Subject: Self-driving delivery cabinet for hospitals

Hello,

We sell ward equipment to hospitals and clinics from a catalogue. Customers keep asking for a robot that carries medicine, samples and linen between departments, rides the lifts alone and hands its load over at the ward. Please design one: a self-driving cabinet that opens and shuts itself, with a touch screen for the nurse. We expect to sell 600 a year. It should cost us no more than €4,500 to build, with tooling spread over five years.

It carries 20 kg on two levels, 10 kg on each, with at least 70 litres of room. Bags leak, so half a litre spilt inside must be caught. It shares lifts with beds: at most 650 mm long, 500 mm wide and 1,300 mm high, and able to turn round within a 900 mm circle. Empty, it may weigh 65 kg.

It drives at 0.8 m/s, takes 5 degree ramps at 0.5 m/s, and crosses lift sills with a 30 mm gap and a 10 mm step. If someone hits the stop button or the power fails, it must halt within 0.5 m, ramps included.

Patients will stand close. The door may reach no more than 150 mm ahead of the robot as it moves, may press with no more than 20 N at its closing edge, and must not trap fingers at its hinge side. Without power the load stays locked, but staff with a key must be able to unload the robot and push it away.

It works 9 hours on a charge, indoors, IP20. It must use our present dock, which gives 29.4 V at 6 A through two contacts, 83 and 110 mm above the floor, and be full again in 6 hours.

Sides and back get scuffed. A porter should be able to change whatever is scratched there in ten minutes, with one key.

Regards,
Product manager, ward equipment

The designer's answer:

## What a corridor and a lift ask

I allow 56 kg empty, so 76 kg or 750 N loaded. On 5 degrees, 76 × 9.81 × sin 5° = 65 N pulls it downhill. For a knock at a sill I take 600 N on one drive wheel, four fifths of the loaded weight.

The small footprint makes it a tower. The load space is about 390 × 367 mm inside, so 70 litres need some 490 mm of height. I give it 646 mm with a shelf halfway, about 80 litres, as the shelf stops short of the doors. The drive and battery go below, the door drives above, and the screen on top.

| Choice | Option | At the brief's limits | Result |
|---|---|---|---|
| Wheels | Two driven amidships, sprung; four castors | Turns in 766 mm; wheels follow 12 mm each way | Chosen |
| | The same, unsprung | Front castors on a 10 mm step lift the axle 5.8 mm: no drive | Fails |
| Door | Two leaves | Swing 107 mm beyond the bumper | Chosen |
| | One leaf | Swings about 270 mm beyond it | Over 150 |
| Covers | Moulded | Tools spread over 3,000 robots | Chosen |
| | Welded sheet | Rounded roof is filled and painted each time | Costs labour |

## Keeping two tyres on the floor

Each wheel sits on an arm that trails from a pivot 88 mm ahead of the axle. A spring presses 50 mm behind the axle. Its 2.6 mm wire and 8 coils give 1.56 N/mm, and squeezing it from 151.5 to 90.5 mm gives 95 N. On the tyre that is 95 × 138/88 = 149 N, plus 46 N of wheel and arm: 195 N. The castors keep 159 N of the empty weight and take all the payload, so the cabin stays level.

The pivot is only 38 mm above the floor, so braking takes 38/88 = 0.43 of its force off the tyres. At a friction of 0.3 they hold 0.3 × 390/(1 + 0.3 × 0.43) = 104 N. A pivot at axle height would leave 90 N.

Climbing while gaining 0.5 m/s² needs 65 + 38 = 103 N, or 4.5 N m a wheel at 86.5 mm radius. A bought hub servo gives 6 N m rated and 18 peak, without a gearbox to buy or align. Its 160 rpm is 1.45 m/s. Its bearings are inside, and so is a 5 N m brake that springs shut without current; two give 116 N.

The 600 N knock acts 48 mm outside the arm's middle, so the pivot also takes 29 N m. That bends its 10 mm pin with about 84 MPa. Half the loaded weight on one castor, swung outward, bends its 60 × 12 mm cross bar with 370 × 88/1,123 = 29 MPa at the screw holes.

## Doors beside patients

A worm motor of 1 N m and 10 rpm drives each door shaft through 18 and 26 teeth: 1.4 N m, and 95 degrees in 2.3 s. A leaf of roughly 1.2 kg needs about 0.1 N m on a ramp. The current limit stalls it at 1.5 N m, which is 8.6 N at the closing edge, 175 mm from the shaft. The shaft turns in two flanged ball bearings. A worm cannot be driven backwards, so a tolerance ring in the gear slips at 2.5 N m when someone forces a leaf.

The shaft lies close behind the leaf's hinge-side edge, which therefore swings in behind the pillar. Springs hold the lock bolts out, so a dead robot stays locked. A key switch frees bolts and brakes and powers the door motors, from a reserve battery if the main one is flat.

## Seeing first, touching last

The lidar looks out through a slot of 34 mm, 29 in front, between base and cabin, over 250 degrees. Depth cameras cover what lies lower. The bumper is the last sensor, at 0.2 m/s: ½ × 76 × 0.2² = 1.5 J, or 1.7 J if the robot grows to the 65 kg allowed empty. Its switches open in the first 0.8 mm of 8 mm travel, and it stands 9 mm ahead of the head. The push that this leaves on a patient must be worked out and measured.

## Leaks and scuffs

Two lift-out pans, 28 mm high, hold about 1.7 litres each on a level floor. One is lifted over the other, which takes 56 mm, so the liner's lowest screws and the lamps start 68 mm above the tray. Collars round the riser and connector openings in the cabin's lowest cover keep liquid on its floor out of them.

Most of the scuffed surfaces are a separate enclosure of flat polycarbonate, cemented together and held by four M4 screws. It needs no mould and slides off backwards. Its back stands 62 mm behind the cabin.

## What is made how

| Pieces | Material | Process and what it asks |
|---|---|---|
| Body covers, door skins | ABS, 2.5–3.5 mm | Moulded; 0.6° draft, slides for side windows |
| Head shells | PC-ABS, 2.5 mm | Moulded |
| Chassis plate | Steel S235, 5 mm | Laser, tapped; its weight lies low |
| Deck, floor, ceiling, tray | Aluminium 5052, 3–5 mm | Laser; flat |
| Folded brackets | Steel DC01, 2–3 mm | Laser, folded |
| Arms, forks, clamps, levers | Aluminium 6061-T6 | Milled from flat bar |
| Base posts | Aluminium 6061-T6 | Turned |
| Pivot pins, door shafts | Stainless 303 | Turned |
| Uprights | Aluminium 6063-T6 | Standard slotted profile, sawn |
| Drip pans | ABS, 1.8 mm | Vacuum-formed; 5° draft |
| Enclosure | Polycarbonate, 5 mm | Milled, cemented |

The cost aim decides one thing about the moulds: pillars, back shells and door skins are symmetrical about mid-height, so one mould each serves left and right.

## Power and leads

The dock's 29.4 V suits seven lithium cells in series. The pack holds 25.9 V × 25.6 Ah = 663 Wh, or 11.2 h at an average 59 W. A reserve battery of 0.8 Ah serves only the key's release; the dock fills it, and it is changed with cabin and deck cover off. Two nickel-plated brass strips at the back meet the dock. The motor branch has a 40 A fuse and a contactor; the computer has its own branch and stays awake through a stop. Motors, castors, sensors, computer, driver, locks and connectors are bought.

Two harnesses climb behind the load space's liner, clear of the lidar's view. One connector parts when the cabin is lifted, another when the roof is. Wheel leads have slack for the arms.

## Building and opening it

Castors, arms and wheels go onto the chassis plate, then bumper, posts and computer. The deck plate, with the reserve battery on it, closes over the springs, and skirt and deck cover follow. Next come the cabin frame, tray, liner, pillars, doors, ceiling with its drives, back shells, roof with head, and enclosure. The battery goes in last, from below, and is changed the same way on a stand. Fuses and a socket for a portable charger lie behind a hatch in the left flank.

## Check against the brief

| Target | Verdict |
|---|---|
| €4,500 | Not costed: parts, assembly and tooling must be quoted before release; served by gearless wheels, shared moulds, flat laser-cut plates |
| 10 + 10 kg, 70 litres | Room met, about 80 litres; shelf and tray to be load-tested |
| Half a litre spilt | To be tested on the level for the lower load, as what stands in a pan takes up some of its 1.7 litres. On a 5° ramp a pan 15 mm high would hold under 0.2 litres; at 28 mm it is 26 mm deep inside and holds ½ × 26 × 297 × 178 mm = 0.69 litres, or about 0.6 without its corners and with nothing standing in it, so the ramp is to be tested with a load and a sudden stop too. Stopping there at (104 − 65)/76 = 0.5 m/s² tilts the liquid to 8°, where the pan holds only ½ × 26 × 185 × 178 mm = 0.43 litres, so it needs a higher rim or an absorbent mat; from the shelf, whose sides are open, to be tested |
| 650 × 500 × 1,300 mm | Met, 563 × 441 × 1,130, and 574 × 491 with the larger base, which leaves 4.5 mm a side for guards and tolerance |
| 900 mm turn | Met, 766 |
| 65 kg | Met by estimate, 56; ballast, larger base, guards and inner covers must share the 9 that are left |
| 0.8 m/s; 5° at 0.5 m/s | Met, 4.5 of 6 N m, and (73 + 43) × 0.0865/2 = 5.0 with 9 kg more |
| Sill | Not shown: from rest at the step the drive wheels need a friction of √(86.5² − 76.5²)/76.5 = 0.53, so a run-up must be worked out, then tested; lowest screw heads are 18 mm up |
| Rides lifts alone | Not shown: radios are aboard, but how it calls a customer's lifts must be asked and worked out |
| Halt in 0.5 m | About 0.2 m at friction 0.4, where the brakes' 116 N set the limit, plus brake delay. On a ramp at 0.3, wheel springs of 68 N would need about 0.6 m. Those of 95 N put 2 × (95 × 138/88 + 46) = 390 N on the tyres: 0.3 × 390/1.13 = 104 N halts it in 76 × 0.5²/(2 × (104 − 65)) = 0.24 m, and with 9 kg more in 85 × 0.5²/(2 × (104 − 73)) = 0.34 m, plus brake delay. A free roll of 0.1 s makes that 0.05 + 0.47 = 0.52 m, so the brakes must bite within 0.08 s, which their data must show before release. Empty, with little weight on its castors, it can nod in a hard stop: to be tested |
| Door reach, force | Met, 107 mm and 8.6 N |
| Finger trap | To be tested |
| Locked when dead, key release | Met while the battery has some charge. When it is flat, bolts and brakes would open only on the portable charger's lead, so a reserve battery feeds them, and the door motors too, as their worms still hold unbolted leaves: 0.8 Ah at 1.5 A last 0.5 h on paper, to be tested. The robot reports a reserve that runs low |
| 9 h | To be tested: 11.2 h on paper with a new pack, and 0.8 × 663/59 = 9.0 h at 80 %, when it is changed; one of 539 Wh would fall short as soon as it aged. That leaves nothing over, so the 59 W must be measured at the final weight |
| Dock, 6 h | Heights met; 25.6/6 = 4.3 h switched off. Left on, computer, screen and sensors take about 43 W, or 1.7 A: 25.6/(6 − 1.7) = 6.0 h before the slow end, so the robot switches itself off on the dock, and staff start it again; the slow end of the charge is to be tested. Diodes behind the strips take part of the 29.4 V, so how full the pack gets must be worked out. The enclosure overhangs the strips by 60 mm from 338 mm up, so the dock's fit is to be tested |
| IP20 | Missed as drawn: the 110 mm castor openings let a 12.5 mm probe into the base, so they and the wheel wells need inner covers; then to be tested |
| Ten-minute change | Missed for the base, the cabin's foot, the roof and the front pillars, which stay bare and need screw-on guards for the same key, whose shape and seats have to be worked out with the larger base; the enclosure is to be timed, with four screws and one key |

It is tall and narrow: empty and with its castors swung inward, about 549 × 120/950 = 69 N pushed sideways at 950 mm tips it, and (549 − 390) × 120/950 = 20 N already lifts two castors and leans it on its wheel springs. Base and castors must go out 25 mm a side, to 491 mm: 549 × 145/950 = 84 N. Pushed from behind, with its weight over the axle, it tips at 549 × 134/950 = 77 N, so the front castors and the base's nose must also go 11 mm forward. Ballast up to the 65 kg allowed brings 638 × 145/950 = 97 N at most; whether that withstands a leaning patient must be worked out and tested. Acrylic can crack in a hard knock and leave sharp edges, so the enclosure is polycarbonate, which scratches sooner and is to be tested with the wards' disinfectants, as some crack it. The brakes have no hand lever, so with both batteries flat only the portable charger frees them; whether that will do must be asked of the buyer.

Open points, not yet in the model that follows:

- Holding up its release: larger base, ballast, guards, covers for the base's openings, and pans that hold through a stop.

design.py (build123d, millimetres) builds the pieces and their assembly, and ends with product, the parts list, where each made piece names the folder of its shop programs. Its other words: bodies: what moves as one, the first standing still; joins: how the copies of a body hold; joints: a tree, each at 0 in the pose drawn; after: joints that move first; holds_by: the pair that keeps a setting, or hand, or load; stops: copies that meet at the end of a range; couples: gears, screws, belts and cables; followers: pushed along until they touch; rolls: how it runs on the floor; springs: their two ends; cables: drawn only; order: each copy with the way it comes from, and how far; show: about six seconds of the product at work; along: threaded on before the wire is fixed; bends: pressed aside as the other moves; carries: the load of its use; yearly: how many are made in a year; spec: the ratings, loads, sizes and flows of such a product; drives: what moves each axis; tools: tool points with their payload. Part 1 of 5:

FILE: design.py
"""Hospital delivery robot: a self-driving cabinet with two powered doors. X forward, Y left, Z up."""
import functools
import math

from build123d import *


# Plan of the cabin. Every cover and plate is an offset from it.
HALF_W = 210
NOSE_X, NOSE_R, NOSE_CORNER = 233, 700, 105
TAIL_X, TAIL_R, TAIL_CORNER = -250, 750, 85
DRAFT = 0.6  # degrees, on all moulded walls
WALL, THIN_WALL, THICK_WALL = 3, 2.5, 3.5
SEAM = 0.5

# Base covers
BASE_OUT, BASE_WIDEST = 4, 160  # the base stands out from the cabin, most at this height
SKIRT_Z, SKIRT_FLANGE = 28, 9
SPLIT = [(-280, 174), (-170, 174), (-146, 194), (-14, 194), (25, 158), (211, 158), (231, 122), (280, 122)]  # x, z of the line between skirt and deck
SLOT_Z, SLOT_KNEE, SLOT_IN = 188, 174, 18
LAP, LAP_T, LAP_PLAY, LAP_END = 3, 1.4, 0.2, 205  # a tongue of the deck laps inside the skirt, as far forward as this
HUMP_Z, HUMP_KNEE, HUMP_IN = 220, 206, 12
HUMP_FRONT = [(20, 235), (112, 70)]  # its front wall leaves the lidar 250 degrees
BROW_Z, BROW_KNEE, BROW_IN = 193, 179, 10
BROW_BACK, BROW_HALF = 196, 158
EYE_YAW, EYE_ROLL, EYE_Z, EYE_W, EYE_H = 6.5, 10, 157, 86, 19
LENS_PITCH, LENS_HOLE, LENS_D, LENS_OUT = 20, 8, 6, 1.5  # three lenses look through each pane, on a level line
SLIT_Z, SLIT_W, SLIT_H = 160, 4, 28
BUTTON_Z, BUTTON_D = 193, 12
STRIP_L, STRIP_H, STRIP_T, STRIP_ZS, STRIP_STUD = 108, 14, 4, (83, 110), 40
STUD_L, STUD_SLEEVE, STRIP_HOLE = 18, (7, 4.2), 7.5  # a brass sleeve through the wall takes each nut's force, so that no plastic lies in the charging joint
BUMPER_OUT, BUMPER_Z0, BUMPER_Z1, BUMPER_EDGE, BUMPER_END = 9, 29, 74, 6, 88
BUMPER_FLANK_R, BUMPER_AHEAD, BUMPER_TRAVEL, NOTCH_X = 1100, 4, 8, 94  # its wings slide back over the skirt; pushed right in, it still stands before the head
BAY_X, BAY_Z, BAY_W, BAY_H, BAY_CORNER, BAY_PLAY = -125, 113, 56, 82, 5, 0.4  # service hatch in the left flank

# Cabin covers
RING_Z, RING_TOP, RING_ROUND = 222, 286, 14
COLLAR_T, COLLAR_H, DRAIN_D, DRAINS = 2, 6, 8, [(170, 90), (170, -90)]  # in the ring's floor
KEY_Z, KEY_D, KEY_FLATS, KEY_PLAY = 260, 16, 14.5, 0.2
PILLAR_X, PILLAR_Z0, PILLAR_Z1 = 28, 313, 875
PILLAR_BOSS_X, RIB_T, RIB_H, RIB_X0 = 110, 2, 8, 50
ROOF_HEM, ROOF_KNEE, ROOF_Z, ROOF_RIM, ROOF_DIP = 932, 952, 1019, 44, 2
SHOULDER = [(961, 0, 1.5), (970, 0.2, 6), (979, 1, 15), (988, 4, 26), (997, 9.5, 38), (1006, 16, 50), (1013, 22, 59), (1017, 27, 65), (ROOF_Z, 34, 70)]  # z, drawn in all round, and more at the nose
DOOR_Z0, DOOR_Z1, DOOR_CORNER, DOORWAY_CORNER, DOOR_GAP, DOOR_MEET = 283, 917, 12, 5, 2, 0.6  # the doorway's corners clear the open leaves
DOOR_EDGE, DOOR_BEVEL, DOOR_HINGE_GAP = 56, 25, 3  # its edge lies at 56 degrees round the corner and is cut 25 degrees to X
SWELL_H, SWELL_AT, SWELL_FROM, SWELL_FULL = 5, 22, 45, 110  # the fuller corner of each leaf
BAR_Z0, BAR_Z1, BAR_X, BAR_Y, BAR_T, BAR_SLANT = 957, 979, -82, 80, 3, 25
CAP_X, CAP_YS, CAP_D, CAP_DEEP, CAP_HOLE = -120, (-118, 0, 118), 50, 4, 8
LOW_CAMERA_Z, TOP_CAMERA_Z, REAR_CAMERA_Z, CAMERA_W, CAMERA_H = 255, 941, 972, 36, 18
LOW_CAMERA_H, SENSOR_DEPTH = 28, 10
READER_Y, READER_Z, READER_W, READER_H = -138, 944, 12, 20
READER_SEAT, READER_BODY = 1, (6, 14)  # the door button's bezel is bonded onto a sunk seat
STOP_X, STOP_Y = 44, 122
VENT_X, VENT_D = 68, 6  # in the roof, under the head

# Black enclosure
BOX_T, BOX_TAIL, BOX_NOSE, BOX_NOTCH, BOX_CORNER = 5, -317, 77, -219, 28
BOX_Z0, BOX_STEP, BOX_Z1 = 284, 338, 953
SPACER_D, SPACER_HOLE = 10, 10.1  # under its four screws

# Head. Its own Z is the normal of the face and its X runs down the face.
HEAD_X, HEAD_Z, HEAD_TILT, HEAD_FULL = 183, 1061, 50, 2.8
RIM_ROWS = [(0, 129, 84, 84), (8, 134, 91, 92), (22, 140, 97, 105), (42, 143, 100, 117), (62, 144, 101, 123)]  # depth, half width, to the chin, to the crown
DOME_ROWS = [(62, 144, 101, 123), (74, 140, 98, 120), (86, 129, 89, 111), (95, 112, 77, 96), (100, 94, 64, 80)]
GLASS_W, GLASS_H, GLASS_T, LEDGE = 250, 160, 2, 7
CHIN_DEPTH, CHIN_W, CHIN_H = 16, 104, 12
CROWN_DEPTH, CROWN_W, CROWN_H, CROWN_X = 26, 28, 12, -92
HEAD_SCREWS = [(x, s * 62, -depth) for x, depth in ((-102, 44), (80, 18)) for s in (-1, 1)]

# Chassis and running gear
CHASSIS_T, CHASSIS_OFF = 5, -1  # steel: 29 N m from a wheel's fork bends it with 100 MPa
TYRE_D, TYRE_W, TRACK = 173, 45, 340
AXLE_D, AXLE_FLATS, AXLE_END = 16, 14, 100
WELL_X, WELL_HALF, WELL_Y0, WELL_Y1 = -4, 80, 143, 197
ARM_Y, ARM_W, ARM_NECK, ARM_T, ARM_TIP = 122, 40, 24, 22, 70
ARM_BOSS, ARM_CRANK, ARM_SHOULDER, ARM_STEP, ARM_ROUND = 18, 45, 28, 26, 9
PIVOT_X, PIVOT_Z, PIN_D, BUSH_D, BUSH_FLANGE = 88, 38, 10, 12, 1  # the arms trail from low pivots, so that braking takes only 0.43 of its force off the tyres
FORK_X, FORK_L, FORK_H, FORK_CHEEK, FORK_PLAY, FORK_SCREW, FORK_CORNER, FORK_ROUND = 42, 24, 19, 6, 0.2, 11, 2, 8.5
CLAMP_L, CLAMP_T, CLAMP_GAP, CLAMP_SCREWS, CLAMP_CORNER = 44, 27, 0.5, (30, 22), 4
DOWEL_D, DOWEL_SEAT, DOWEL_HOLE, DOWEL_DEEP, DOWEL_DRILL = 4, 3.98, 4.02, 8, 11  # two in each fork and two in each arm aim the wheels
CHASSIS_DOWEL_HOLE = 4.05  # reamed in a jig, so with more room than the clamp's
FORK_DOWELS, CLAMP_DOWELS = ([(s * x, 0) for s in (1, -1)] for x in (7, 15))
SPRING_X, SPRING_D, SPRING_WIRE, SPRING_COILS, SPRING_FREE = -50, 36, 2.6, 8, 151.5
SEAT_SUNK, SEAT_RIM, SEAT_D, PILOT_SPIGOT = 12, 2.5, 36.5, (10.4, 2.6)  # the spring stands in a pocket of the arm, and a washer on the rod centres its top
ROD_D, ROD_TOP_D, ROD_SLOT, ROD_SLOT_BACK, BUFFER_D, BUFFER_H, BUMP_GAP = 8, 16, (20, 10), 2, 18, 9, 20.5
CASTOR_XS, CASTOR_Y, CASTOR_OPENING, CASTOR_MOUTH = (154, -168), 140, 110, 80  # as far into the corners as they can swivel
CASTOR_D, CASTOR_W, CASTOR_H, CASTOR_TRAIL, CASTOR_PLATE, CASTOR_HOLES = 65, 20, 85, 20, 60, 48
BRIDGE_T, BRIDGE_W, BRIDGE_L, BLOCK_Y, BLOCK_T, BLOCK_SCREWS = 12, 60, 344, 72, 20, 44
POSTS = [(x, s * 85) for x in (75, -105) for s in (-1, 1)]
POST_D, DECK_Z, DECK_T, DECK_OFF, DECK_NOSE = 18, 158, 4, -18, 190
SPIGOT_D, SPIGOT_HOLE, SPIGOT_LAP = 12, 12.2, 3  # posts centre the deck plate and the risers
CABIN_SPIGOT, CABIN_HOLE = 10, 10.2  # risers centre the cabin, and thick washers clamp its floor plate onto their shoulders
SKIRT_LUG_OFF, SKIRT_LUG_XS, SKIRT_LUG_Y = -8, (-100, 74), 75
DECK_WELLS = [(x, s * y) for x, y in ((-160, 135), (130, 140)) for s in (-1, 1)]
GUIDE_X0, GUIDE_X1, GUIDE_W, GUIDE_H, GUIDE_Y, GUIDE_Z, GUIDE_SCREWS = 190, 215, 192, 30, 35, 44, (-72, -14, 14, 72)
RETURN_D, RETURN_WIRE, RETURN_COILS, RETURN_FREE = 11, 0.8, 4, 22
GUIDE_SLOT, GUIDE_CORNER, GUIDE_ROD_L = (10.5, 8.1), 1, 40  # for a shoulder screw ISO 7379 8 x 40; the slots let the bumper swing when one corner is hit
GUIDE_THREAD = (5, 10, 13, 4.2)  # thread, its depth, depth of the core, core
INSERT_D, INSERT_L, INSERT_HEAD, INSERT_BOSS = 8, 11, (11, 1.4), 13  # headed M6 heat-set insert
BACKING_T, BACKING_END, BACKING_HALF, BACKING_OFF, BACKING_RELIEF = 5, 97, 215, -22, 86  # the plate that ends the bumper's travel
BACKING_POSTS = [(104, 197), (104, -197)]
SWITCH_Y, SWITCH_D, SWITCH_HOLE, SWITCH_L, SWITCH_PIN, SWITCH_OUT, SWITCH_STROKE = 54, 12, 12.2, 48, 6, 12, 10  # two plunger switches, which open in the first 0.8 mm
CUSHION_Y, CUSHION_THREAD = 86, (4, 8, 11, 3.3)  # two rubber stops, which the bumper meets after 2 mm and squeezes for the rest of its way

# Electrics in the base
BATTERY_X, BATTERY_L, BATTERY_W, BATTERY_H = -10, 170, 140, 74
STRAP_T, STRAP_W, STRAP_FOOT, STRAP_SCREWS, PAD_T = 2, 130, 19, (100, 168), 6
BATTERY_CORNER, BATTERY_PLAY, HATCH, HATCH_T, HATCH_SCREWS = 5, 1, (206, 156), 2, (190, 90)
FINGER_W, FINGER_DEEP = 50, 15  # a notch at each end of the pack
COMPUTER, DRIVER, CONTACTOR, LIDAR = (110, 100, 36), (97, 130, 31), (40, 36, 28), (56, 56, 20)
DRIVER_AT, CONTACTOR_AT, LIDAR_AT, RESISTOR_AT = (-42, 0), (34, -34), (152, 0), (22, -98)
RESERVE, RESERVE_AT = (56, 60, 34), (-112, -145)  # a small battery for the key's release
BAY_DEEP, BAY_FOOT, BAY_LEG, BAY_FOOT_SCREWS, BAY_SCREWS, SERVICE_T = 25, 26, 86, (17, 40), 42, 3  # the fuse panel hangs under the deck plate, behind the service hatch
FUSE_BODY, FUSE_FLANGE, FUSE_HEAD, FUSE_DROPS, FUSE_TAGS = (24, 11, 22), (28, 14, 2), (19, 5.5, 6), (17, 32, 47), 14  # main, logic and key fuse, from the top
FUSE_GRIP = 0.06
JUMP_DROP, JUMP_HOLE = 69, 16.2  # the socket for a portable charger
RESISTOR, RESISTOR_HOLES, RESISTOR_LUG, RESISTOR_TAGS = (50, 16, 16), (39.7, 21.4), 2, 70  # aluminium-housed, 50 W
EAR, TURRET_D, TURRET_TOP = 12, 50, 218
POWER_BOARD, POWER_BOARD_AT, DOOR_BOARD, DOOR_BOARD_AT = (84, 150), (-166, 0), (84, 124), (-70, 0)
BOARD_T, BOARD_RISE, BOARD_MARGIN, BOARD_CORNER = 1.6, 8, 5, 3
FAN_X, SPEAKER_XS, FAN_SIZE, FAN_HOLES = 116, (158, -175), 40, 32
DRAWER_AT, DRAWER_BODY, DRAWER_FLANGE, DRAWER_SCREWS = (-165, -98), (44, 14), (68, 16, 3), 56  # the connector that parts when the cabin is lifted
DRAWER_RISE, DRAWER_MEET, DRAWER_NOSE, DRAWER_WINDOW = 45, 232, (40, 10, 8), (50, 20)
HARNESS = [(-227, -28), (-227, 28)]
DECK_PASSES = [(-25, 100), (-25, -100), (68, 0), (-108, 0), (125, 62), (-129, 116), (-153, 98)]
LAMP_PASSES = [(80, 150), (80, -150)]
GROMMET_HOLE, GROMMET_BORE = 22, 18  # the largest plug that goes through is 15 across its corners
CAMERA_BODY, CAMERA_GAP, CAMERA_SCREWS, CAMERA_FOOT = (20, 76, 24), 6, 44, 36

# Cabin frame and door drives
FLOOR_Z, FLOOR_T, PLATE_OFF = 235, 5, -5
TRAY_Z, TRAY_T, CEILING_Z, CEILING_T = 275, 3, 924, 4
PROFILE, PROFILE_SLOT, PROFILE_LIP, PROFILE_ROOM, PROFILE_CORE = 20, 6.2, 1.8, 11, 8
UPRIGHT_XS = (36, -140)
RING_BOSSES = [(x, s * y) for x, y in ((150, 110), (-170, 135)) for s in (-1, 1)]
TRAY_FEET = [(x, s * 120) for x in (120, -150) for s in (-1, 1)]
LINER_T, LINER_TAIL, LINER_NOSE, LINER_R, LINER_FLANGE_Y = 3, -212, 140, 35, 203.5
PAN_T, PAN_H, PAN_DRAFT, PAN_ROUND, PAN_PLAY, PAN_CUT, PAN_CORNER = 1.8, 28, 5, 5, 0.5, (58, 77), 10  # its front corners are cut away for the leaves' swing
ACCESS_D = 20  # for a cabin screw with its washer
LINER_SCREW_ZS, SHELL_SCREW_RISE = (350, 870), 230  # the lowest leave room to lift one drip pan over the other
SHELF_Z, SHELF_T, SHELF_LIP, SHELF_X0, SHELF_X1 = 600, 2, 17, -200, 118
RAIL_W, RAIL_H, RAIL_L, RAIL_X, RAIL_PIN, RAIL_SEAT = 12, 15, 284, -30, (4, 20), 3.98
ANGLE_T, ANGLE_W, ANGLE_FOOT, ANGLE_H, ANGLE_HOLE, ANGLE_BACK = 2, 16, 18, 22, 15, 10
LAMP_X, LAMP_L = 129, 500
HINGE_AT, HINGE_IN, DOOR_OPEN = 46, 19, 95
SHAFT_D, JOURNAL_D, BEARING_D, BEARING_W, BEARING_FLANGE, BEARING_SEAT = 10, 8, 22, 7, (25, 1.5), 21.99  # F608 in an M7 seat
LEAF_X, LEAF_T, LEAF_Y0, LEAF_Y1, LEAF_MARGIN = 196, 2, 3, 150, 9
LEVER_T, LEVER_W, LEVER_HUB, LEVER_END, LEVER_RISE = 12, 10, 22, 96, 302
LEVER_SCREW_YS, LEAF_SCREW_Y, SET_SCREW_AT = (105, 135), 25, 215
TAIL_AT, TAIL_L, TAIL_W, STOP_PIN, STOP_SEAT, STOP_SLOT = 140, 26, 16, (8, 32), 7.98, 9  # a pin in the upper lever's tail runs in a slot, whose end stops the open leaf
STOP_D, STOP_H, DOOR_STOP_Y = 15, 20, 60
LOCK_Y, LOCK_BODY, LOCK_NOSE, BOLT_D, BOLT_CATCH, BOLT_STROKE = 45, (19, 34), (14, 8), 8, 6, 8
KEEPER_L, KEEPER_H, KEEPER_W, KEEPER_RAMP, KEEPER_AT, KEEPER_HOLE, KEEPER_DEEP = 24, 20, 20, 35, 16, 10.1, 8
KEEPER_SCREW, KEEPER_THREAD = 5, (4, 9.5, 11, 3.3)
GEAR_MODULE, GEAR_TEETH, GEAR_FACE, GEAR_HUB, GEAR_L, GEAR_BACKLASH = 1, 26, 7, 18, 14, 0.1
GEAR_BORE, SLIP_L, GEAR_SPACER_D = 9.5, 12, 12  # for a tolerance ring, which slips before a forced leaf can strip the worm
PINION_TEETH, PINION_HUB, PINION_BORE, MESH_AT, PINION_SCREW = 18, 14, 6, 20, 3
MOTOR_RISE, MOTOR_PLATE_T = 20, 2
MOTOR_HOLES = [(x, y) for x in (-25, 8) for y in (-9, 9)]
MOTOR_FEET = [(-30, -23), (0, -23), (-20, 23)]
NECK_T, NECK_W, NECK_POST_L, NECK_TAIL = 3, 110, 70, -6
NECK_POSTS = [(x, s * 45) for x in (4, 88) for s in (-1, 1)]  # they carry the head on the ceiling plate, and the roof's bosses only follow it
NECK_BOSSES = [(x, s * 45) for x in (26, 74) for s in (-1, 1)]
NECK_SCREWS = [(x, s * 40) for x in (16, 46) for s in (-1, 1)]
NECK_PASS, NECK_END = 31, 56
NECK_THREAD, NECK_HOLE, NECK_FLANGE, NECK_DEEP, NECK_NOSE, NECK_PLUG = 18, 18.2, (21, 2), 16, (13, 8), (18, 32)  # the connector in the head's back
ROOF_DRAWER_AT, ROOF_PLUG_DROP = (40, -25), 20  # the connector that parts when the roof is lifted

# Sizes that follow
LEAN = math.tan(math.radians(DRAFT))
CHASSIS_Z = SKIRT_Z - CHASSIS_T
AXLE_Z = TYRE_D / 2
ARM_TOP = AXLE_Z - AXLE_FLATS / 2
SEAT_Z = ARM_TOP - SEAT_SUNK
FORK_GAP = ARM_NECK + 2 * BUSH_FLANGE + FORK_PLAY
FORK_W = FORK_GAP + 2 * FORK_CHEEK
ROD_SHOULDER = SEAT_Z + BUMP_GAP + BUFFER_H
DECK_TOP, FLOOR_TOP, TRAY_TOP, CEILING_TOP = DECK_Z + DECK_T, FLOOR_Z + FLOOR_T, TRAY_Z + TRAY_T, CEILING_Z + CEILING_T
BATTERY_TOP = CHASSIS_Z + BATTERY_H
STRAP_H = BATTERY_TOP + PAD_T + STRAP_T - SKIRT_Z
BACKING_Z = SKIRT_Z + GUIDE_H
SWITCH_TIP = NOSE_X - NOSE_R + BUMPER_AHEAD + math.sqrt((NOSE_R + BUMPER_OUT - WALL - SWITCH_PIN / 2) ** 2 - SWITCH_Y ** 2) + SWITCH_PIN / 2  # on the bumper's inside
DRAWER_Z = DECK_TOP + DRAWER_RISE
NECK_Z = CEILING_TOP + NECK_POST_L + NECK_T
ROOF_PLUG_Z = NECK_Z - NECK_T - ROOF_PLUG_DROP - DRAWER_FLANGE[2]
ROOF_SOCKET_Z = ROOF_PLUG_Z - (FLOOR_TOP - DRAWER_Z)
KEEPER_Z = TRAY_Z + LOCK_NOSE[1] + 2
UPRIGHT_Y = HALF_W - THICK_WALL - PROFILE / 2
UPRIGHTS = [(x, s * UPRIGHT_Y) for x in UPRIGHT_XS for s in (-1, 1)]
LINER_Y = UPRIGHT_Y - PROFILE / 2
ROOF_FLAT = ROOF_Z - ROOF_DIP
DOOR_MID = (DOOR_Z0 + DOOR_Z1) / 2
PILLAR_MID, BACK_MID = (PILLAR_Z0 + PILLAR_Z1) / 2, (RING_TOP + ROOF_HEM) / 2
LOW_SCREW_Z, TOP_SCREW_Z = TRAY_TOP + ANGLE_HOLE, CEILING_TOP + ANGLE_HOLE
GEAR_CENTRES = GEAR_MODULE * (GEAR_TEETH + PINION_TEETH) / 2
DOOR_RATIO = GEAR_TEETH / PINION_TEETH
PINION_TURN = MESH_AT + (MESH_AT - 360 / GEAR_TEETH) * DOOR_RATIO + 7.5 * 360 / PINION_TEETH  # a gap meets a tooth
MOTOR_Z = CEILING_TOP + MOTOR_RISE + MOTOR_PLATE_T
GEAR_Z = CEILING_TOP + MOTOR_RISE - 2 - GEAR_L
SHAFT_Z0 = FLOOR_TOP + BEARING_FLANGE[1] - BEARING_W
SHAFT_Z1 = GEAR_Z + GEAR_L
BEARING_TOP = CEILING_Z - BEARING_FLANGE[1] + BEARING_W
BUMPER_BOSS_X = GUIDE_X0 + GUIDE_ROD_L
HEAD_SPLIT, HEAD_DEPTH = RIM_ROWS[-1][0], DOME_ROWS[-1][0]
HEAD_PLACE = Location((HEAD_X, 0, HEAD_Z), (0, HEAD_TILT, 0))
POWER_PLUGS = dict(computer=(34, 55), link=(34, 39), battery=(33, 20), driver=(34, 0), contactor=(34, -19), bumper=(34, -35), brakes=(33, -52), fan=(-34, 54), button=(-34, 40), jump=(-34, 26), charge=(-34, 13),
                   cabin=(-33, -12))
DOOR_PLUGS = dict(supply=(-33, -30), left_bar=(-34, 6), right_bar=(-34, -6), stop=(-34, 30), left_motor=(34, 40), right_motor=(34, -40), left_side=(34, 22), right_side=(34, -22),
                  head=(33, 6), button=(34, -8))
CLEAR = {2: 2.4, 3: 3.4, 4: 4.5, 5: 5.5, 6: 6.6}  # clearance holes, ISO 273 medium
PILOT = {2.9: 2.3, 3.9: 3.1}  # holes for screws in plastics
CLINCH = {4: 5.4, 5: 6.4}  # holes for self-clinching nuts
SINK_D = 9.2  # takes the head of an ISO 10642 M4
BASE = (Align.CENTER, Align.CENTER, Align.MIN)
SIDES = (1, -1)


def polar(centre, radius, angle):
    return centre[0] + radius * math.cos(math.radians(angle)), centre[1] + radius * math.sin(math.radians(angle))


NOSE_CENTRE, TAIL_CENTRE = (NOSE_X - NOSE_R, 0), (TAIL_X + TAIL_R, 0)
NOSE_TURN = math.degrees(math.asin((HALF_W - NOSE_CORNER) / (NOSE_R - NOSE_CORNER)))
TAIL_TURN = math.degrees(math.asin((HALF_W - TAIL_CORNER) / (TAIL_R - TAIL_CORNER)))
FRONT_CORNER = polar(NOSE_CENTRE, NOSE_R - NOSE_CORNER, NOSE_TURN)
REAR_CORNER = polar(TAIL_CENTRE, TAIL_R - TAIL_CORNER, 180 - TAIL_TURN)
HINGE_X, HINGE_Y = polar(FRONT_CORNER, NOSE_CORNER - HINGE_IN, HINGE_AT)
MOTOR_X, MOTOR_Y = polar((HINGE_X, HINGE_Y), GEAR_CENTRES, 180 + MESH_AT)
SKIRT_LUGS = [(x, s * y) for s in SIDES for x, y in [
    *((x, HALF_W + SKIRT_LUG_OFF) for x in SKIRT_LUG_XS),
    (TAIL_CENTRE[0] - math.sqrt((TAIL_R + SKIRT_LUG_OFF) ** 2 - SKIRT_LUG_Y ** 2), SKIRT_LUG_Y)]]
LEAF_SCREWS = [(y, s * LEVER_RISE) for y in (LEAF_SCREW_Y, *LEVER_SCREW_YS) for s in SIDES] + [(LEAF_SCREW_Y, 0), (LEVER_SCREW_YS[1], 0)]
KEEPER_SCREWS = [(LOCK_Y + t * KEEPER_SCREW, s * LEVER_RISE) for s in SIDES for t in SIDES]


# ---------------------------------------------------------------- shapes that the covers share

PLAN_ARCS = (  # centre, radius, from, to; counter-clockwise from the nose
    (NOSE_CENTRE, NOSE_R, -NOSE_TURN, NOSE_TURN), (FRONT_CORNER, NOSE_CORNER, NOSE_TURN, 90),
    (REAR_CORNER, TAIL_CORNER, 90, 180 - TAIL_TURN), (TAIL_CENTRE, TAIL_R, 180 - TAIL_TURN, 180 + TAIL_TURN),
    ((REAR_CORNER[0], -REAR_CORNER[1]), TAIL_CORNER, 180 + TAIL_TURN, 270), ((FRONT_CORNER[0], -FRONT_CORNER[1]), NOSE_CORNER, 270, 360 - NOSE_TURN))
FLANK_CENTRE = polar(FRONT_CORNER, NOSE_CORNER - BUMPER_FLANK_R, 86)
BUMPER_ARCS = (  # its flanks spread a little, for draft
    ((FLANK_CENTRE[0], -FLANK_CENTRE[1]), BUMPER_FLANK_R, -90, -86), ((FRONT_CORNER[0], -FRONT_CORNER[1]), NOSE_CORNER, -86, -NOSE_TURN),
    PLAN_ARCS[0], (FRONT_CORNER, NOSE_CORNER, NOSE_TURN, 86), (FLANK_CENTRE, BUMPER_FLANK_R, 86, 90),
    ((FLANK_CENTRE[0], 0), FLANK_CENTRE[1] + BUMPER_FLANK_R, 90, 270))


def plan(off=0, z=0, arcs=PLAN_ARCS, nose_back=0):
    """The plan as a face, grown by off, with its front drawn back by nose_back."""
    arcs = [((c[0] - nose_back * (a0 < 90 or a0 >= 270), c[1]), r, a0, a1) for c, r, a0, a1 in arcs]
    bows = [Edge.make_three_point_arc(*((*polar(c, r + off, a), z) for a in (a0, (a0 + a1) / 2, a1))) for c, r, a0, a1 in arcs]
    flanks = [Edge.make_line(a @ 1, b @ 0) for a, b in zip(bows, bows[1:] + bows[:1]) if (a @ 1 - b @ 0).length > 0.01]
    return Face(Wire(bows + flanks))


def contour(profile, arcs=PLAN_ARCS):
    """The solid that a profile of (offset, z) or (offset, z, corner radius) sweeps round the plan."""
    line = Wire.make_polygon([(p[0], p[1], 0) for p in profile], close=False)
    for off, z, *radius in profile:
        if radius:
            line = line.fillet_2d(radius[0], [line.vertices().sort_by_distance((off, z, 0))[0]])
    faces = [plan(*profile[0][:2], arcs), plan(*profile[-1][:2], arcs)]
    for (centre, r, a0, a1), following in zip(arcs, arcs[1:] + arcs[:1]):
        start, end = (Location((*polar(centre, r, a), 0), (0, 0, a)) * Rot(90, 0, 0) for a in (a0, a1))
        faces += [Face.revolve(edge.moved(start), a1 - a0, Axis((*centre, 0), (0, 0, 1))) for edge in line.edges()]
        flank = Vector(*polar(*following[:3])) - end.position
        if flank.length > 0.01:
            faces += [Face.extrude(edge.moved(end), flank) for edge in line.edges()]
    return Solid(Shell(faces)).fix()


def inset(profile, wall):
    """A profile that runs from the bottom up, moved inward by one wall."""
    ways = [(Vector(b[0], b[1]) - Vector(a[0], a[1])).normalized() for a, b in zip(profile, profile[1:])]
    normals = [Vector(-w.Y, w.X) for w in ways]
    out = []
    for (off, z, *radius), before, after in zip(profile, normals[:1] + normals, normals + normals[-1:]):
        shift = (before + after) * (wall / (1 + before.dot(after)))
        out.append((off + shift.X, z + shift.Y, *(r - math.copysign(wall, before.cross(after).Z) for r in radius)))
    return out


def prism(plane, points, length, radius=0, taper=0):
    """A polygon on a plane, with round corners, extruded along the plane's normal."""
    with BuildPart() as solid:
        with BuildSketch(plane) as outline:
            Polygon(*points, align=None)
            if radius:
                fillet(outline.vertices(), radius)
        extrude(amount=length, dir=plane.z_dir, taper=taper)
    return solid.part


def block(x0, x1, y0, y1, z0, z1):
    return Solid.make_box(x1 - x0, y1 - y0, z1 - z0, Plane((x0, y0, z0)))


def peg(at, way, d, length, draft=0):
    """A boss or core pin, d across where it starts; it grows by the draft."""
    plane = Plane(at, z_dir=way)
    return Solid.make_cone(d / 2, d / 2 + length * math.tan(math.radians(draft)), length, plane) if draft else Solid.make_cylinder(d / 2, length, plane)


def core_pin(at, way, d, length):
    """The hole for a screw that cuts its own thread; it narrows by the draft."""
    return peg(at, way, d, length, -DRAFT)


def boss(at, way, screw, length):
    return peg(at, way, 2 * screw + 0.2, length, DRAFT).cut(core_pin(at, way, PILOT[screw], length))


def window(at, way, width, height, radius, length=30, across=(0, 1, 0)):
    """An oblong that reaches from a point inside a wall out through it."""
    way = Vector(way).normalized()
    with BuildPart() as solid:
        with BuildSketch(Plane(at, x_dir=Vector(across) - way * way.dot(Vector(across)), z_dir=way)):
            if 2 * radius >= min(width, height):
                SlotOverall(max(width, height), min(width, height), rotation=90 * (height > width))
            else:
                RectangleRounded(width, height, radius)
        extrude(amount=length)
    return solid.part


def on_nose(off, angle, z):
    """A place on the bowed front; its X points outward."""
    return Location((*polar(NOSE_CENTRE, NOSE_R + off, angle), z), (0, 0, angle))


def on_tail(off, y, z):
    """A place on the bowed back; its X points outward."""
    angle = 180 - math.degrees(math.asin(y / (TAIL_R + off)))
    return Location((*polar(TAIL_CENTRE, TAIL_R + off, angle), z), (0, 0, angle))


def skirt_off(z):
    return BASE_OUT + (z - BASE_WIDEST) * LEAN


def deck_off(z):
    return BASE_OUT - (z - BASE_WIDEST) * LEAN


def ring_off(z):
    return (z - PILLAR_Z0) * LEAN


def roof_off(z):
    return (PILLAR_Z1 - z) * LEAN


def split_side(shift, far):
    """All that lies between the line where skirt and deck meet, raised by shift, and the height far."""
    return prism(Plane.XZ.offset(-300), [*((x, z + shift) for x, z in SPLIT), (SPLIT[-1][0], far), (SPLIT[0][0], far)], 600)


@functools.cache
def door_way(gap, hinge_gap, lean=0):
    """The room of the left leaf, grown by the gaps. With lean its side is drafted toward the middle height."""
    edge = polar(FRONT_CORNER, NOSE_CORNER, DOOR_EDGE)
    plane = Location((*edge, DOOR_MID), (0, 0, DOOR_BEVEL)) * Location(Plane.YZ.offset(-20))
    half = DOOR_Z1 - DOOR_MID + gap
    with BuildPart() as way:
        with BuildSketch(Plane(plane)) as outline:
            Polygon((-240, -half), (hinge_gap, -half), *[(hinge_gap + lean * half, 0)] * bool(lean), (hinge_gap, half), (-240, half), align=None)
            fillet([v for v in outline.vertices() if v.X > -1 and abs(v.Y) > 1], DOORWAY_CORNER if gap else DOOR_CORNER)
        extrude(amount=80, both=True)
        add(block(140, 300, -1, 250, 0, 1100), mode=Mode.INTERSECT)
    return way.part


def doorway():
    left = door_way(DOOR_GAP, DOOR_HINGE_GAP, LEAN)
    return [left, left.mirror(Plane.XZ)]


# ---------------------------------------------------------------- base covers

@functools.cache
def skirt_body(wall=0):
    z0, z1 = SKIRT_Z + wall, HUMP_Z + wall
    return contour([(skirt_off(z0) - wall - 4, z0), (skirt_off(z0) - wall, z0 + 4), (skirt_off(z1) - wall, z1)])


def bumper_notch():
    top = BUMPER_Z1 + 1
    return prism(Plane.XZ.offset(-300), [(NOTCH_X - 1, 0), (300, 0), (300, top), (NOTCH_X, top)], 600, radius=4)


def bay_window(length=30):
    """Fuses and charging socket are reached through it"""
    return window((BAY_X, HALF_W - 4, BAY_Z), (0, 1, 0), BAY_W, BAY_H, BAY_CORNER, length, (1, 0, 0))


def strip_places():
    return [on_tail(skirt_off(z), 0, z) * Rot(0, 90 + DRAFT, 0) * Rot(0, 0, 90) for z in STRIP_ZS]


def strip_studs():
    return [place * seat for place in strip_places() for seat in STUD_SEATS]


def skirt_opening():
    """Only a flange with six lugs is left of the floor"""
    with BuildSketch(Plane.XY.offset(SKIRT_Z)) as opening:
        add(plan(-SKIRT_FLANGE))
        with Locations(*SKIRT_LUGS):
            Circle(6, mode=Mode.SUBTRACT)
    return opening.sketch


def lap_band(wall, low, high):
    """All that lies a wall inside the deck's upright face, between two shifts of the line where skirt and deck meet."""
    with BuildPart() as band:
        add(contour([(deck_off(z) - wall, z) for z in (BASE_WIDEST - 20, HUMP_KNEE)]))
        add([split_side(low, 0), split_side(high, 300)], mode=Mode.SUBTRACT)
    return band.part


def skirt_rebate():
    return lap_band(WALL - LAP_T - LAP_PLAY, -LAP - SEAM, 1) - block(LAP_END + 1, 300, -250, 250, 0, 300)


def make_skirt(drilled=True):
    with BuildPart() as skirt:
        add(skirt_body())
        add(skirt_body(WALL), mode=Mode.SUBTRACT)
        extrude(skirt_opening(), amount=WALL, dir=(0, 0, 1), mode=Mode.SUBTRACT)
        add([peg((x, y, SKIRT_Z + 13), (0, 0, -1), 8, 11, 1) for x, y in SKIRT_LUGS])
        add([core_pin((x, y, SKIRT_Z), (0, 0, 1), PILOT[3.9], 13) for x, y in SKIRT_LUGS], mode=Mode.SUBTRACT)
        add([split_side(-SEAM / 2, 300), bumper_notch(), bay_window()], mode=Mode.SUBTRACT)
        add(skirt_rebate(), mode=Mode.SUBTRACT)
        if drilled:
            add([peg(p.position + Vector(8, 0, 0), (-1, 0, 0), STRIP_HOLE, 12) for p in strip_studs()], mode=Mode.SUBTRACT)
    return skirt.part


@functools.cache
def deck_body(wall=0):
    """The sunk floor of the lidar slot, the hump behind it and the brow before it."""
    foot = SPLIT[-1][1] - 10 - wall

    def level(knee, top, step):
        return contour(inset([(deck_off(foot), foot), (deck_off(knee), knee, 12), (deck_off(knee) - step, top, 8), (-60, top)], wall))

    (x0, y0), (x1, y1) = HUMP_FRONT
    with BuildPart() as hump:
        with BuildSketch(Plane.XY.offset(SLOT_KNEE - 14)):
            Polygon((-320, -y0 - 45), (x0 - 25, -y0 - 45), (x1 + 14, -y1), (x1 + 14, y1), (x0 - 25, y0 + 45), (-320, y0 + 45), align=None)
            if wall:
                offset(amount=-wall * 1.2, kind=Kind.INTERSECTION)
        extrude(amount=70, taper=33)
        add(level(HUMP_KNEE, HUMP_Z, HUMP_IN), mode=Mode.INTERSECT)
    with BuildPart() as brow:
        with BuildSketch(Plane.XY.offset(SLOT_KNEE - 14)):
            with Locations((BROW_BACK + 50, 0)):
                Rectangle(136 - 2.4 * wall, 2 * BROW_HALF + 20 - 2.4 * wall)
        extrude(amount=50, taper=33)
        add(level(BROW_KNEE, BROW_Z, BROW_IN), mode=Mode.INTERSECT)
    return level(SLOT_KNEE, SLOT_Z, SLOT_IN).fuse(hump.part, brow.part)


def eye_place(side):
    """The middle of a pane; its X points outward."""
    return on_nose(deck_off(EYE_Z) - WALL / 2 - 0.8, side * EYE_YAW, EYE_Z) * Rot(side * EYE_ROLL, 0, 0)


def deck_windows(length=30):
    eyes = [window(pane.position - Vector(14, 0, 0), (1, 0, 0), EYE_W, EYE_H, EYE_H, length, pane.y_axis.direction) for pane in map(eye_place, SIDES)]
    return [*eyes, window((NOSE_X - 4, 0, SLIT_Z), (1, 0, 0), SLIT_W, SLIT_H, SLIT_W, length)]


def deck_wells(wall=0):
    """Sunk screw seats that stand on the deck plate"""
    return [peg((x, y, DECK_TOP + wall), (0, 0, 1), 16 - 2 * wall, (HUMP_Z if x < 0 else SLOT_Z) - DECK_TOP - 1, 1) for x, y in DECK_WELLS]


def drawer_way(z, wall=0, height=12):
    """The window for the connector between base and cabin; with a wall, the collar round it"""
    with BuildPart() as way:
        with BuildSketch(Plane((*DRAWER_AT, z))):
            RectangleRounded(*(size + 2 * wall for size in DRAWER_WINDOW), 3 + wall)
        extrude(amount=height, taper=1 if wall else -1)
    return way.part


def make_deck_cover(drilled=True):
    with BuildPart() as deck:
        add(deck_body())
        add(split_side(SEAM / 2, 0), mode=Mode.SUBTRACT)
        add(lap_band(WALL - LAP_T, SEAM / 2 - LAP, 1) - block(LAP_END, 300, -250, 250, 0, 300))
        add(deck_body(WALL), mode=Mode.SUBTRACT)
        add(deck_wells())
        add(deck_wells(THIN_WALL), mode=Mode.SUBTRACT)
        add(deck_windows(), mode=Mode.SUBTRACT)
        with Locations(*[(x, y, DECK_TOP) for x, y in DECK_WELLS]):
            Cylinder(CLEAR[4] / 2, WALL, align=BASE, mode=Mode.SUBTRACT)
        add([*(peg((x, y, SLOT_KNEE), (0, 0, 1), POST_D + 2, HUMP_Z - SLOT_KNEE + 1, 1) for x, y in POSTS), drawer_way(HUMP_Z - WALL - 1)], mode=Mode.SUBTRACT)
        with Locations((*LIDAR_AT, SLOT_Z)):
            Cylinder(TURRET_D / 2 + 2, 4 * WALL, mode=Mode.SUBTRACT)
        if drilled:
            add(peg((TAIL_X + 4, 0, BUTTON_Z), (-1, 0, 0), BUTTON_D + 0.2, 12), mode=Mode.SUBTRACT)
    return deck.part


def make_sensor_window():
    with BuildPart() as pane:
        with BuildSketch():
            SlotOverall(EYE_W - 0.2, EYE_H - 0.2)
            with Locations(*[polar((0, 0), k * LENS_PITCH, -EYE_ROLL) for k in (-1, 0, 1)]):
                Circle(LENS_HOLE / 2, mode=Mode.SUBTRACT)
        extrude(amount=WALL)
    return pane.part


@functools.cache
def bumper_body(wall=0):
    root = BUMPER_OUT - BUMPER_EDGE
    face = inset([(root, BUMPER_Z0), (BUMPER_OUT, BUMPER_Z0 + BUMPER_EDGE, 9), (BUMPER_OUT, BUMPER_Z1 - BUMPER_EDGE, 9), (root, BUMPER_Z1)], wall)
    if not wall:
        return contour(face, BUMPER_ARCS)
    return contour([(face[0][0] - 2, BUMPER_Z0 - 2), (root + 0.2, BUMPER_Z0 + 4.4), face[1][:2], face[2][:2], (root + 0.2, BUMPER_Z1 - 4.4), (face[0][0] - 2, BUMPER_Z1 + 2)], BUMPER_ARCS)


def bumper_reach():
    """Its round ends, and the draft of its upper and lower edge."""
    corners = [(BUMPER_END, BUMPER_Z0, -1), (300, BUMPER_Z0, -1), (300, BUMPER_Z1, 1), (BUMPER_END, BUMPER_Z1, 1)]
    return prism(Plane.XZ.offset(-300), [(x, z + s * (x - NOSE_X - BUMPER_OUT) * LEAN) for x, z, s in corners], 600, radius=10)


def wing_relief():
    """The lips stop short of the wings' ends, where these pass over the skirt"""
    x, y = NOTCH_X + BUMPER_TRAVEL - BUMPER_AHEAD + 3, HALF_W + skirt_off(BUMPER_Z1) + 0.7
    return prism(Plane.XY, [(0, -y - x * LEAN), (x, -y), (x, y), (0, y + x * LEAN)], 2 * BUMPER_Z1)


def make_bumper():
    with BuildPart() as bumper:
        add(bumper_body())
        add([bumper_body(WALL), wing_relief()], mode=Mode.SUBTRACT)
        add(bumper_reach(), mode=Mode.INTERSECT)
        seats = [Vector(BUMPER_BOSS_X - BUMPER_AHEAD + INSERT_HEAD[1], s * GUIDE_Y, GUIDE_Z) for s in SIDES]
        add([peg(seat, (1, 0, 0), INSERT_BOSS, NOSE_X + BUMPER_OUT - 2 - seat.X, 1) for seat in seats])
        add([core_pin(seat, (1, 0, 0), INSERT_D, INSERT_L - 0.5) for seat in seats], mode=Mode.SUBTRACT)
    return bumper.part


STRIP_R = TAIL_R + BASE_OUT  # inside radius of the rolled strip
STUD_SEATS = [Pos(0, 0, -STRIP_R) * Rot(0, math.degrees(s * STRIP_STUD / STRIP_R), 0) * Pos(0, 0, STRIP_R) for s in SIDES]


def make_charging_strip():
    """It lies about the origin, hollow side down."""
    with BuildPart() as strip:
        with Locations(Location((0, 0, -STRIP_R), (90, 0, 0))):
            Cylinder(STRIP_R + STRIP_T, 2 * STRIP_H)
            Cylinder(STRIP_R, 2 * STRIP_H, mode=Mode.SUBTRACT)
        with BuildSketch():
            SlotOverall(STRIP_L, STRIP_H)
        extrude(amount=10, both=True, mode=Mode.INTERSECT)
        with Locations(*STUD_SEATS):
            Cylinder(2, 20, mode=Mode.SUBTRACT)  # two M4 studs are pressed in
    return strip.part


# ---------------------------------------------------------------- cabin covers

@functools.cache
def ring_body(wall=0):
    top = PILLAR_Z0 + 10 + wall
    return contour(inset([(-60, RING_Z), (ring_off(RING_Z), RING_Z, RING_ROUND), (ring_off(top), top)], wall))


def ring_window(length=30):
    return window((NOSE_X - 8, 0, LOW_CAMERA_Z), (1, 0, 0), CAMERA_W, LOW_CAMERA_H, 4, length)


KEY_PLACE = on_tail(ring_off(KEY_Z), 0, KEY_Z) * Rot(0, 90 + DRAFT, 0)


def key_hole(length=30):
    """With two flats, for the key switch."""
    with BuildPart() as hole:
        with BuildSketch(Plane((TAIL_X + 8, 0, KEY_Z), x_dir=(0, 1, 0), z_dir=(-1, 0, 0))):
            Circle((KEY_D + KEY_PLAY) / 2)
            Rectangle(KEY_FLATS + KEY_PLAY, 2 * KEY_D, mode=Mode.INTERSECT)
        extrude(amount=length)
    return hole.part


def make_lower_ring(drilled=True):
    floor = RING_Z + THIN_WALL
    with BuildPart() as ring:
        add(ring_body())
        add(ring_body(THIN_WALL), mode=Mode.SUBTRACT)
        add(prism(Plane.XZ.offset(-300), [(-300, RING_TOP), (PILLAR_X - 1, RING_TOP), (PILLAR_X, PILLAR_Z0), (300, PILLAR_Z0), (300, 400), (-300, 400)], 600), mode=Mode.SUBTRACT)
        add([*doorway(), ring_window(), key_hole()], mode=Mode.SUBTRACT)
        add([peg((x, y, FLOOR_Z), (0, 0, -1), 8, FLOOR_Z - RING_Z - 1, 1) for x, y in RING_BOSSES])
        add([core_pin((x, y, FLOOR_Z), (0, 0, -1), PILOT[3.9], 10.5) for x, y in RING_BOSSES], mode=Mode.SUBTRACT)
        add([*(peg((x, y, floor + COLLAR_H), (0, 0, -1), POST_D + 2 + 2 * COLLAR_T, COLLAR_H + 1, 1) for x, y in POSTS), drawer_way(floor - 1, COLLAR_T, COLLAR_H + 1)])
        add([*(peg((x, y, RING_Z), (0, 0, 1), d, THIN_WALL + COLLAR_H + 1, 1) for d, holes in ((POST_D + 2, POSTS), (DRAIN_D, DRAINS)) for x, y in holes), drawer_way(RING_Z)], mode=Mode.SUBTRACT)
        if drilled:
            add([peg((UPRIGHT_XS[0], s * (HALF_W - 8), LOW_SCREW_Z), (0, s, 0), SPACER_HOLE, 12) for s in SIDES], mode=Mode.SUBTRACT)
    return ring.part


@functools.cache
def tube_body(half_height, wall=0):
    """The upright part of the cabin about its middle height. The room inside flares at both ends, for draft."""
    if not wall:
        return contour([(0, -half_height), (0, half_height)])
    return contour([(1, -half_height - 0.1), (-wall, -half_height + 0.35), (-wall, half_height - 0.35), (1, half_height + 0.1)])


def countersink(at):
    """For an M4 countersunk screw, from the left flank."""
    return [peg(at, (0, -1, 0), CLEAR[4], 6), Solid.make_cone(SINK_D / 2, 0, SINK_D / 2, Plane(at, z_dir=(0, -1, 0)))]


def make_pillar(drilled=True):
    """Drawn for the left, about its middle height; turned over, it is the right one."""
    half = (PILLAR_Z1 - PILLAR_Z0) / 2 - SEAM
    with BuildPart() as pillar:
        add(tube_body(half))
        add(prism(Plane.XY.offset(-400), [(PILLAR_X - 0.3, 220), (PILLAR_X + 2.1, 140), (250, 140), (250, 220)], 800), mode=Mode.INTERSECT)
        add([tube_body(half, THICK_WALL), door_way(DOOR_GAP, DOOR_HINGE_GAP).moved(Pos(0, 0, -DOOR_MID))], mode=Mode.SUBTRACT)
        with BuildSketch(Plane.XZ.offset(THICK_WALL - HALF_W - 1)):  # ribs and two bosses, which tie the door's jamb to the liner
            with Locations((PILLAR_BOSS_X, 0)):
                Rectangle(RIB_T, 2 * SHELL_SCREW_RISE)
                with GridLocations(0, SHELL_SCREW_RISE, 1, 3):
                    Rectangle(PILLAR_BOSS_X - RIB_X0, RIB_T, align=(Align.MAX, Align.CENTER))
        extrude(amount=RIB_H + 1, taper=DRAFT)
        seats, reach = [(PILLAR_BOSS_X, LINER_Y, s * SHELL_SCREW_RISE) for s in SIDES], HALF_W - THICK_WALL - LINER_Y
        add([peg(seat, (0, 1, 0), 8, reach + 1, DRAFT) for seat in seats])
        add([core_pin(seat, (0, 1, 0), PILOT[3.9], reach) for seat in seats], mode=Mode.SUBTRACT)
        for side in SIDES * drilled:
            add(countersink((UPRIGHT_XS[0], HALF_W, side * SHELL_SCREW_RISE)), mode=Mode.SUBTRACT)
    return pillar.part


def make_back_shell(drilled=True):
    """Half of the dark back inside the enclosure. Drawn for the left, about its middle height."""
    half = (ROOF_HEM - RING_TOP) / 2 - SEAM
    with BuildPart() as shell:
        add(tube_body(half))
        add(block(-300, PILLAR_X - 1 - SEAM, SEAM, 250, -400, 400), mode=Mode.INTERSECT)
        add(tube_body(half, THICK_WALL), mode=Mode.SUBTRACT)
        for side in SIDES * drilled:
            add(countersink((UPRIGHT_XS[1], HALF_W, side * SHELL_SCREW_RISE)), mode=Mode.SUBTRACT)
            add(peg((TAIL_X + 8, 0, side * (BACK_MID - LOW_SCREW_Z)), (-1, 0, 0), CLEAR[4], 12), mode=Mode.SUBTRACT)
    return shell.part

@functools.cache
def door_body(wall=0):
    """The skin about its middle height: the cabin's plan, and a fuller corner between two facets."""
    half = DOOR_Z1 - DOOR_MID
    ridge = polar(FRONT_CORNER, NOSE_CORNER + SWELL_H - wall, SWELL_AT + 8)
    outer_foot, inner_foot = polar(FRONT_CORNER, NOSE_CORNER - 0.6 - wall, DOOR_EDGE - 3), polar(NOSE_CENTRE, NOSE_R - 0.6 - wall, NOSE_TURN - 1.5)
    with BuildPart() as swell:
        with BuildSketch(Plane.XY.offset(-half)) as facets:
            Polygon((FRONT_CORNER[0], inner_foot[1]), inner_foot, ridge, outer_foot, (FRONT_CORNER[0], outer_foot[1]), align=None)
            fillet(facets.vertices().sort_by_distance((*ridge, 0))[0], 45 - wall)
        extrude(amount=2 * half)
        add(contour([(-wall - 1, SWELL_FROM - half - 10), (SWELL_H - wall, SWELL_FULL - half), (SWELL_H - wall, half - SWELL_FULL), (-wall - 1, half + 10 - SWELL_FROM)]), mode=Mode.INTERSECT)
    return contour([(-wall, -half - 20 - wall), (-wall, half + 20 + wall)]).fuse(swell.part)


def make_door_skin():
    """Drawn for the left, about its middle height; turned over, it is the right one."""
    with BuildPart() as room:
        add(door_body(WALL))
        add([boss((LEAF_X + LEAF_T, y, z), (1, 0, 0), 3.9, 45) for y, z in LEAF_SCREWS], mode=Mode.SUBTRACT)  # bosses
    with BuildPart() as door:
        add(door_body())
        add(door_way(0, 0).moved(Pos(0, 0, -DOOR_MID)), mode=Mode.INTERSECT)
        add([room.part, block(0, 300, -10, DOOR_MEET, -400, 400)], mode=Mode.SUBTRACT)
    return door.part


def head_section(depth, half, chin, crown):
    """An oval, fuller than an ellipse, at a depth behind the face."""
    def full(v):
        return math.copysign(abs(v) ** (2 / HEAD_FULL), v)
    turns = [math.radians(a) for q in (0, 90, 180, 270) for a in (q, q + 9, q + 25, q + 45, q + 65, q + 81)]
    points = [((chin - crown) / 2 + (chin + crown) / 2 * -full(math.cos(t)), -half * full(math.sin(t)), -depth) for t in turns]
    return Wire([Edge.make_spline(points, periodic=True, parameters=list(range(len(points) + 1)))])


def head_loft(rows, grow=0):
    """Through the rows; with grow, so much further out along the surface's normal."""
    moved = []
    for k, row in enumerate(rows):
        a, b = rows[max(k - 1, 0)], rows[min(k + 1, len(rows) - 1)]
        moved.append((row[0], *(row[i] + grow * math.hypot(1, (b[i] - a[i]) / (b[0] - a[0])) for i in (1, 2, 3))))
    return Solid.make_loft([head_section(*row) for row in moved])


@functools.cache
def head_seat():
    """The opening in the roof that the head lies in."""
    rows = [(depth, *(size + 1 for size in sizes)) for depth, *sizes in [(-40, *DOME_ROWS[0][1:]), *DOME_ROWS[:-1]]] + [(HEAD_DEPTH + 1, *(size + 3 for size in DOME_ROWS[-1][1:]))]
    rows[2:-1] = [(depth + 1, *(size + 1 for size in sizes)) for depth, *sizes in rows[2:-1]]
    return Solid.make_loft([head_section(*row) for row in rows], ruled=True).moved(HEAD_PLACE)


@functools.cache
def roof_body(wall=0):
    """A drafted band, a round shoulder that slopes down to the nose, and a shallow tray in the top."""
    foot, back = PILLAR_Z1 - 10 - wall, SHOULDER[-1][2]
    profile = inset([(roof_off(foot), foot), (roof_off(ROOF_KNEE), ROOF_KNEE), *((roof_off(z) - drawn, z) for z, drawn, _ in SHOULDER), (-ROOF_RIM, ROOF_Z)], wall)
    sections = [plan(off, z, nose_back=row[2]).outer_wire() for (off, z), row in zip(profile[1:-1], [(0, 0, 0), *SHOULDER])]
    tray = Solid.make_loft([plan(off + wall / 3, z - wall, nose_back=back).outer_wire() for off, z in ((-ROOF_RIM - 6, ROOF_FLAT), (-ROOF_RIM + 3, ROOF_Z + 1))], ruled=True)
    return contour(profile[:2]).fuse(Solid.make_loft(sections)).cut(tray)


READER_ANGLE = -math.degrees(math.asin((-READER_Y - FRONT_CORNER[1]) / NOSE_CORNER))
READER_PLACE = Location((*polar((FRONT_CORNER[0], -FRONT_CORNER[1]), NOSE_CORNER + roof_off(READER_Z), READER_ANGLE), READER_Z), (0, 0, READER_ANGLE))


def below_roof():
    return prism(Plane.XZ.offset(-300), [(-300, ROOF_HEM), (PILLAR_X - 1, ROOF_HEM), (PILLAR_X, PILLAR_Z1), (300, PILLAR_Z1), (300, 800), (-300, 800)], 600)


def reader_way(length):
    """The door button's seat and the hole for its body, both drawn along X."""
    seat, hole = (window((READER_PLACE * Pos(-depth / 2, 0, 0)).position - Vector(8, 0, 0), (1, 0, 0), width, height + 0.2, radius, length) for depth, width, height, radius in (
        (READER_SEAT, READER_W, READER_H, 3), (READER_SEAT + THIN_WALL, READER_BODY[0] + 1, READER_BODY[1], 1)))
    return hole.fuse(seat - READER_PLACE * block(-40, -READER_SEAT, -40, 40, -40, 40))


def roof_windows(length=30):
    return [window((NOSE_X - 8, 0, TOP_CAMERA_Z), (1, 0, 0), CAMERA_W, CAMERA_H, CAMERA_H, length), window((TAIL_X + 8, 0, REAR_CAMERA_Z), (-1, 0, 0), CAMERA_W, CAMERA_H, CAMERA_H, length),
            reader_way(length)]


def roof_caps():
    return [peg((CAP_X, y, ROOF_FLAT - CAP_DEEP), (0, 0, 1), CAP_D + 1, 10, 5) for y in CAP_YS]


BAR_FEED, BAR_FEED_D = (-110, (BAR_Z0 + BAR_Z1) / 2), 8  # x, z and size of the hole for a light bar's plug


def roof_holes():
    """Start, way and diameter of the holes that are drilled after moulding."""
    return [*(((UPRIGHT_XS[0], s * (HALF_W + 2), TOP_SCREW_Z), (0, -s, 0), SPACER_HOLE) for s in SIDES), ((TAIL_X - 2, 0, TOP_SCREW_Z), (1, 0, 0), CLEAR[4]),
            *(((BAR_FEED[0], s * (HALF_W + 2), BAR_FEED[1]), (0, -s, 0), BAR_FEED_D) for s in SIDES), ((VENT_X, 0, ROOF_Z + 1), (0, 0, -1), VENT_D)]


def make_roof(drilled=True):
    with BuildPart() as roof:
        add(roof_body())
        add(roof_body(THIN_WALL), mode=Mode.SUBTRACT)
        add(below_roof(), mode=Mode.SUBTRACT)
        add([peg((CAP_X, y, ROOF_FLAT - CAP_DEEP - THIN_WALL), (0, 0, 1), CAP_D + 1 + 2 * THIN_WALL, CAP_DEEP + 1, 5) for y in CAP_YS])
        add([peg((x, y, NECK_Z), (0, 0, 1), 8, ROOF_FLAT - NECK_Z - 1, 1) for x, y in NECK_BOSSES])
        add([*doorway(), *roof_windows(), *roof_caps(), head_seat()], mode=Mode.SUBTRACT)
        add([core_pin((x, y, NECK_Z), (0, 0, 1), PILOT[3.9], 12.5) for x, y in NECK_BOSSES], mode=Mode.SUBTRACT)
        add([peg((CAP_X, y, NECK_Z), (0, 0, 1), CAP_HOLE, 20) for y in CAP_YS] + [peg((STOP_X, STOP_Y, NECK_Z), (0, 0, 1), 16.2, 20)], mode=Mode.SUBTRACT)
        if drilled:
            add([peg(at, way, d, 10) for at, way, d in roof_holes()], mode=Mode.SUBTRACT)
    return roof.part


BAR_MID = (BAR_Z0 + BAR_Z1) / 2
BAR_SEAT = roof_off(BAR_Z0) + 0.17  # on a film of glue


def bar_reach(short=0, angle=BAR_SLANT):
    """The stretch round the left rear corner that a light bar covers, about its middle height. Its ends slant, so that its lower edge is the longer."""
    half = (BAR_Z1 - BAR_Z0) / 2 + 1
    slant = half * math.tan(math.radians(angle))
    with BuildPart() as reach:
        add(prism(Plane.XZ.offset(-250), [(-300, -half), (BAR_X - short + slant, -half), (BAR_X - short - slant, half), (-300, half)], 250, radius=5))
        add(prism(Plane.YZ.offset(-300), [(BAR_Y + short - slant, -half), (280, -half), (280, half), (BAR_Y + short + slant, half)], 300, radius=4), mode=Mode.INTERSECT)
    return reach.part


@functools.cache
def bar_body():
    half = (BAR_Z1 - BAR_Z0) / 2
    return contour([(BAR_SEAT - 1, -half), (BAR_SEAT + 1.5, -half), (BAR_SEAT + BAR_T, 1.5 - half), (BAR_SEAT + BAR_T, half - 1.5), (BAR_SEAT + 1.5, half), (BAR_SEAT - 1, half)])


@functools.cache
def bar_room():
    """What lies behind the lens: the roof, and a groove for the LED strip."""
    with BuildPart() as room:
        add(contour([(BAR_SEAT - 1, -5.6), (BAR_SEAT + 1.2, -4.5), (BAR_SEAT + 1.2, 4.5), (BAR_SEAT - 1, 5.6)]))
        ends = [(BAR_X - 6, HALF_W), on_tail(0, BAR_Y + 6, 0).position]
        add(prism(Plane.XY.offset(-10), [polar(tuple(end), way, 135) for end, way in zip([*ends, *ends[::-1]], (-20, -20, 150, 150))], 20), mode=Mode.INTERSECT)
        add(contour([(BAR_SEAT, -30), (BAR_SEAT, 30)]))
    return room.part


def make_light_bar():
    with BuildPart() as bar:
        add(bar_body())
        add(bar_reach(), mode=Mode.INTERSECT)
        add(bar_room(), mode=Mode.SUBTRACT)
    return bar.part


def make_right_light_bar():
    with BuildPart() as bar:
        mirror(make_light_bar(), about=Plane.XZ)
    return bar.part
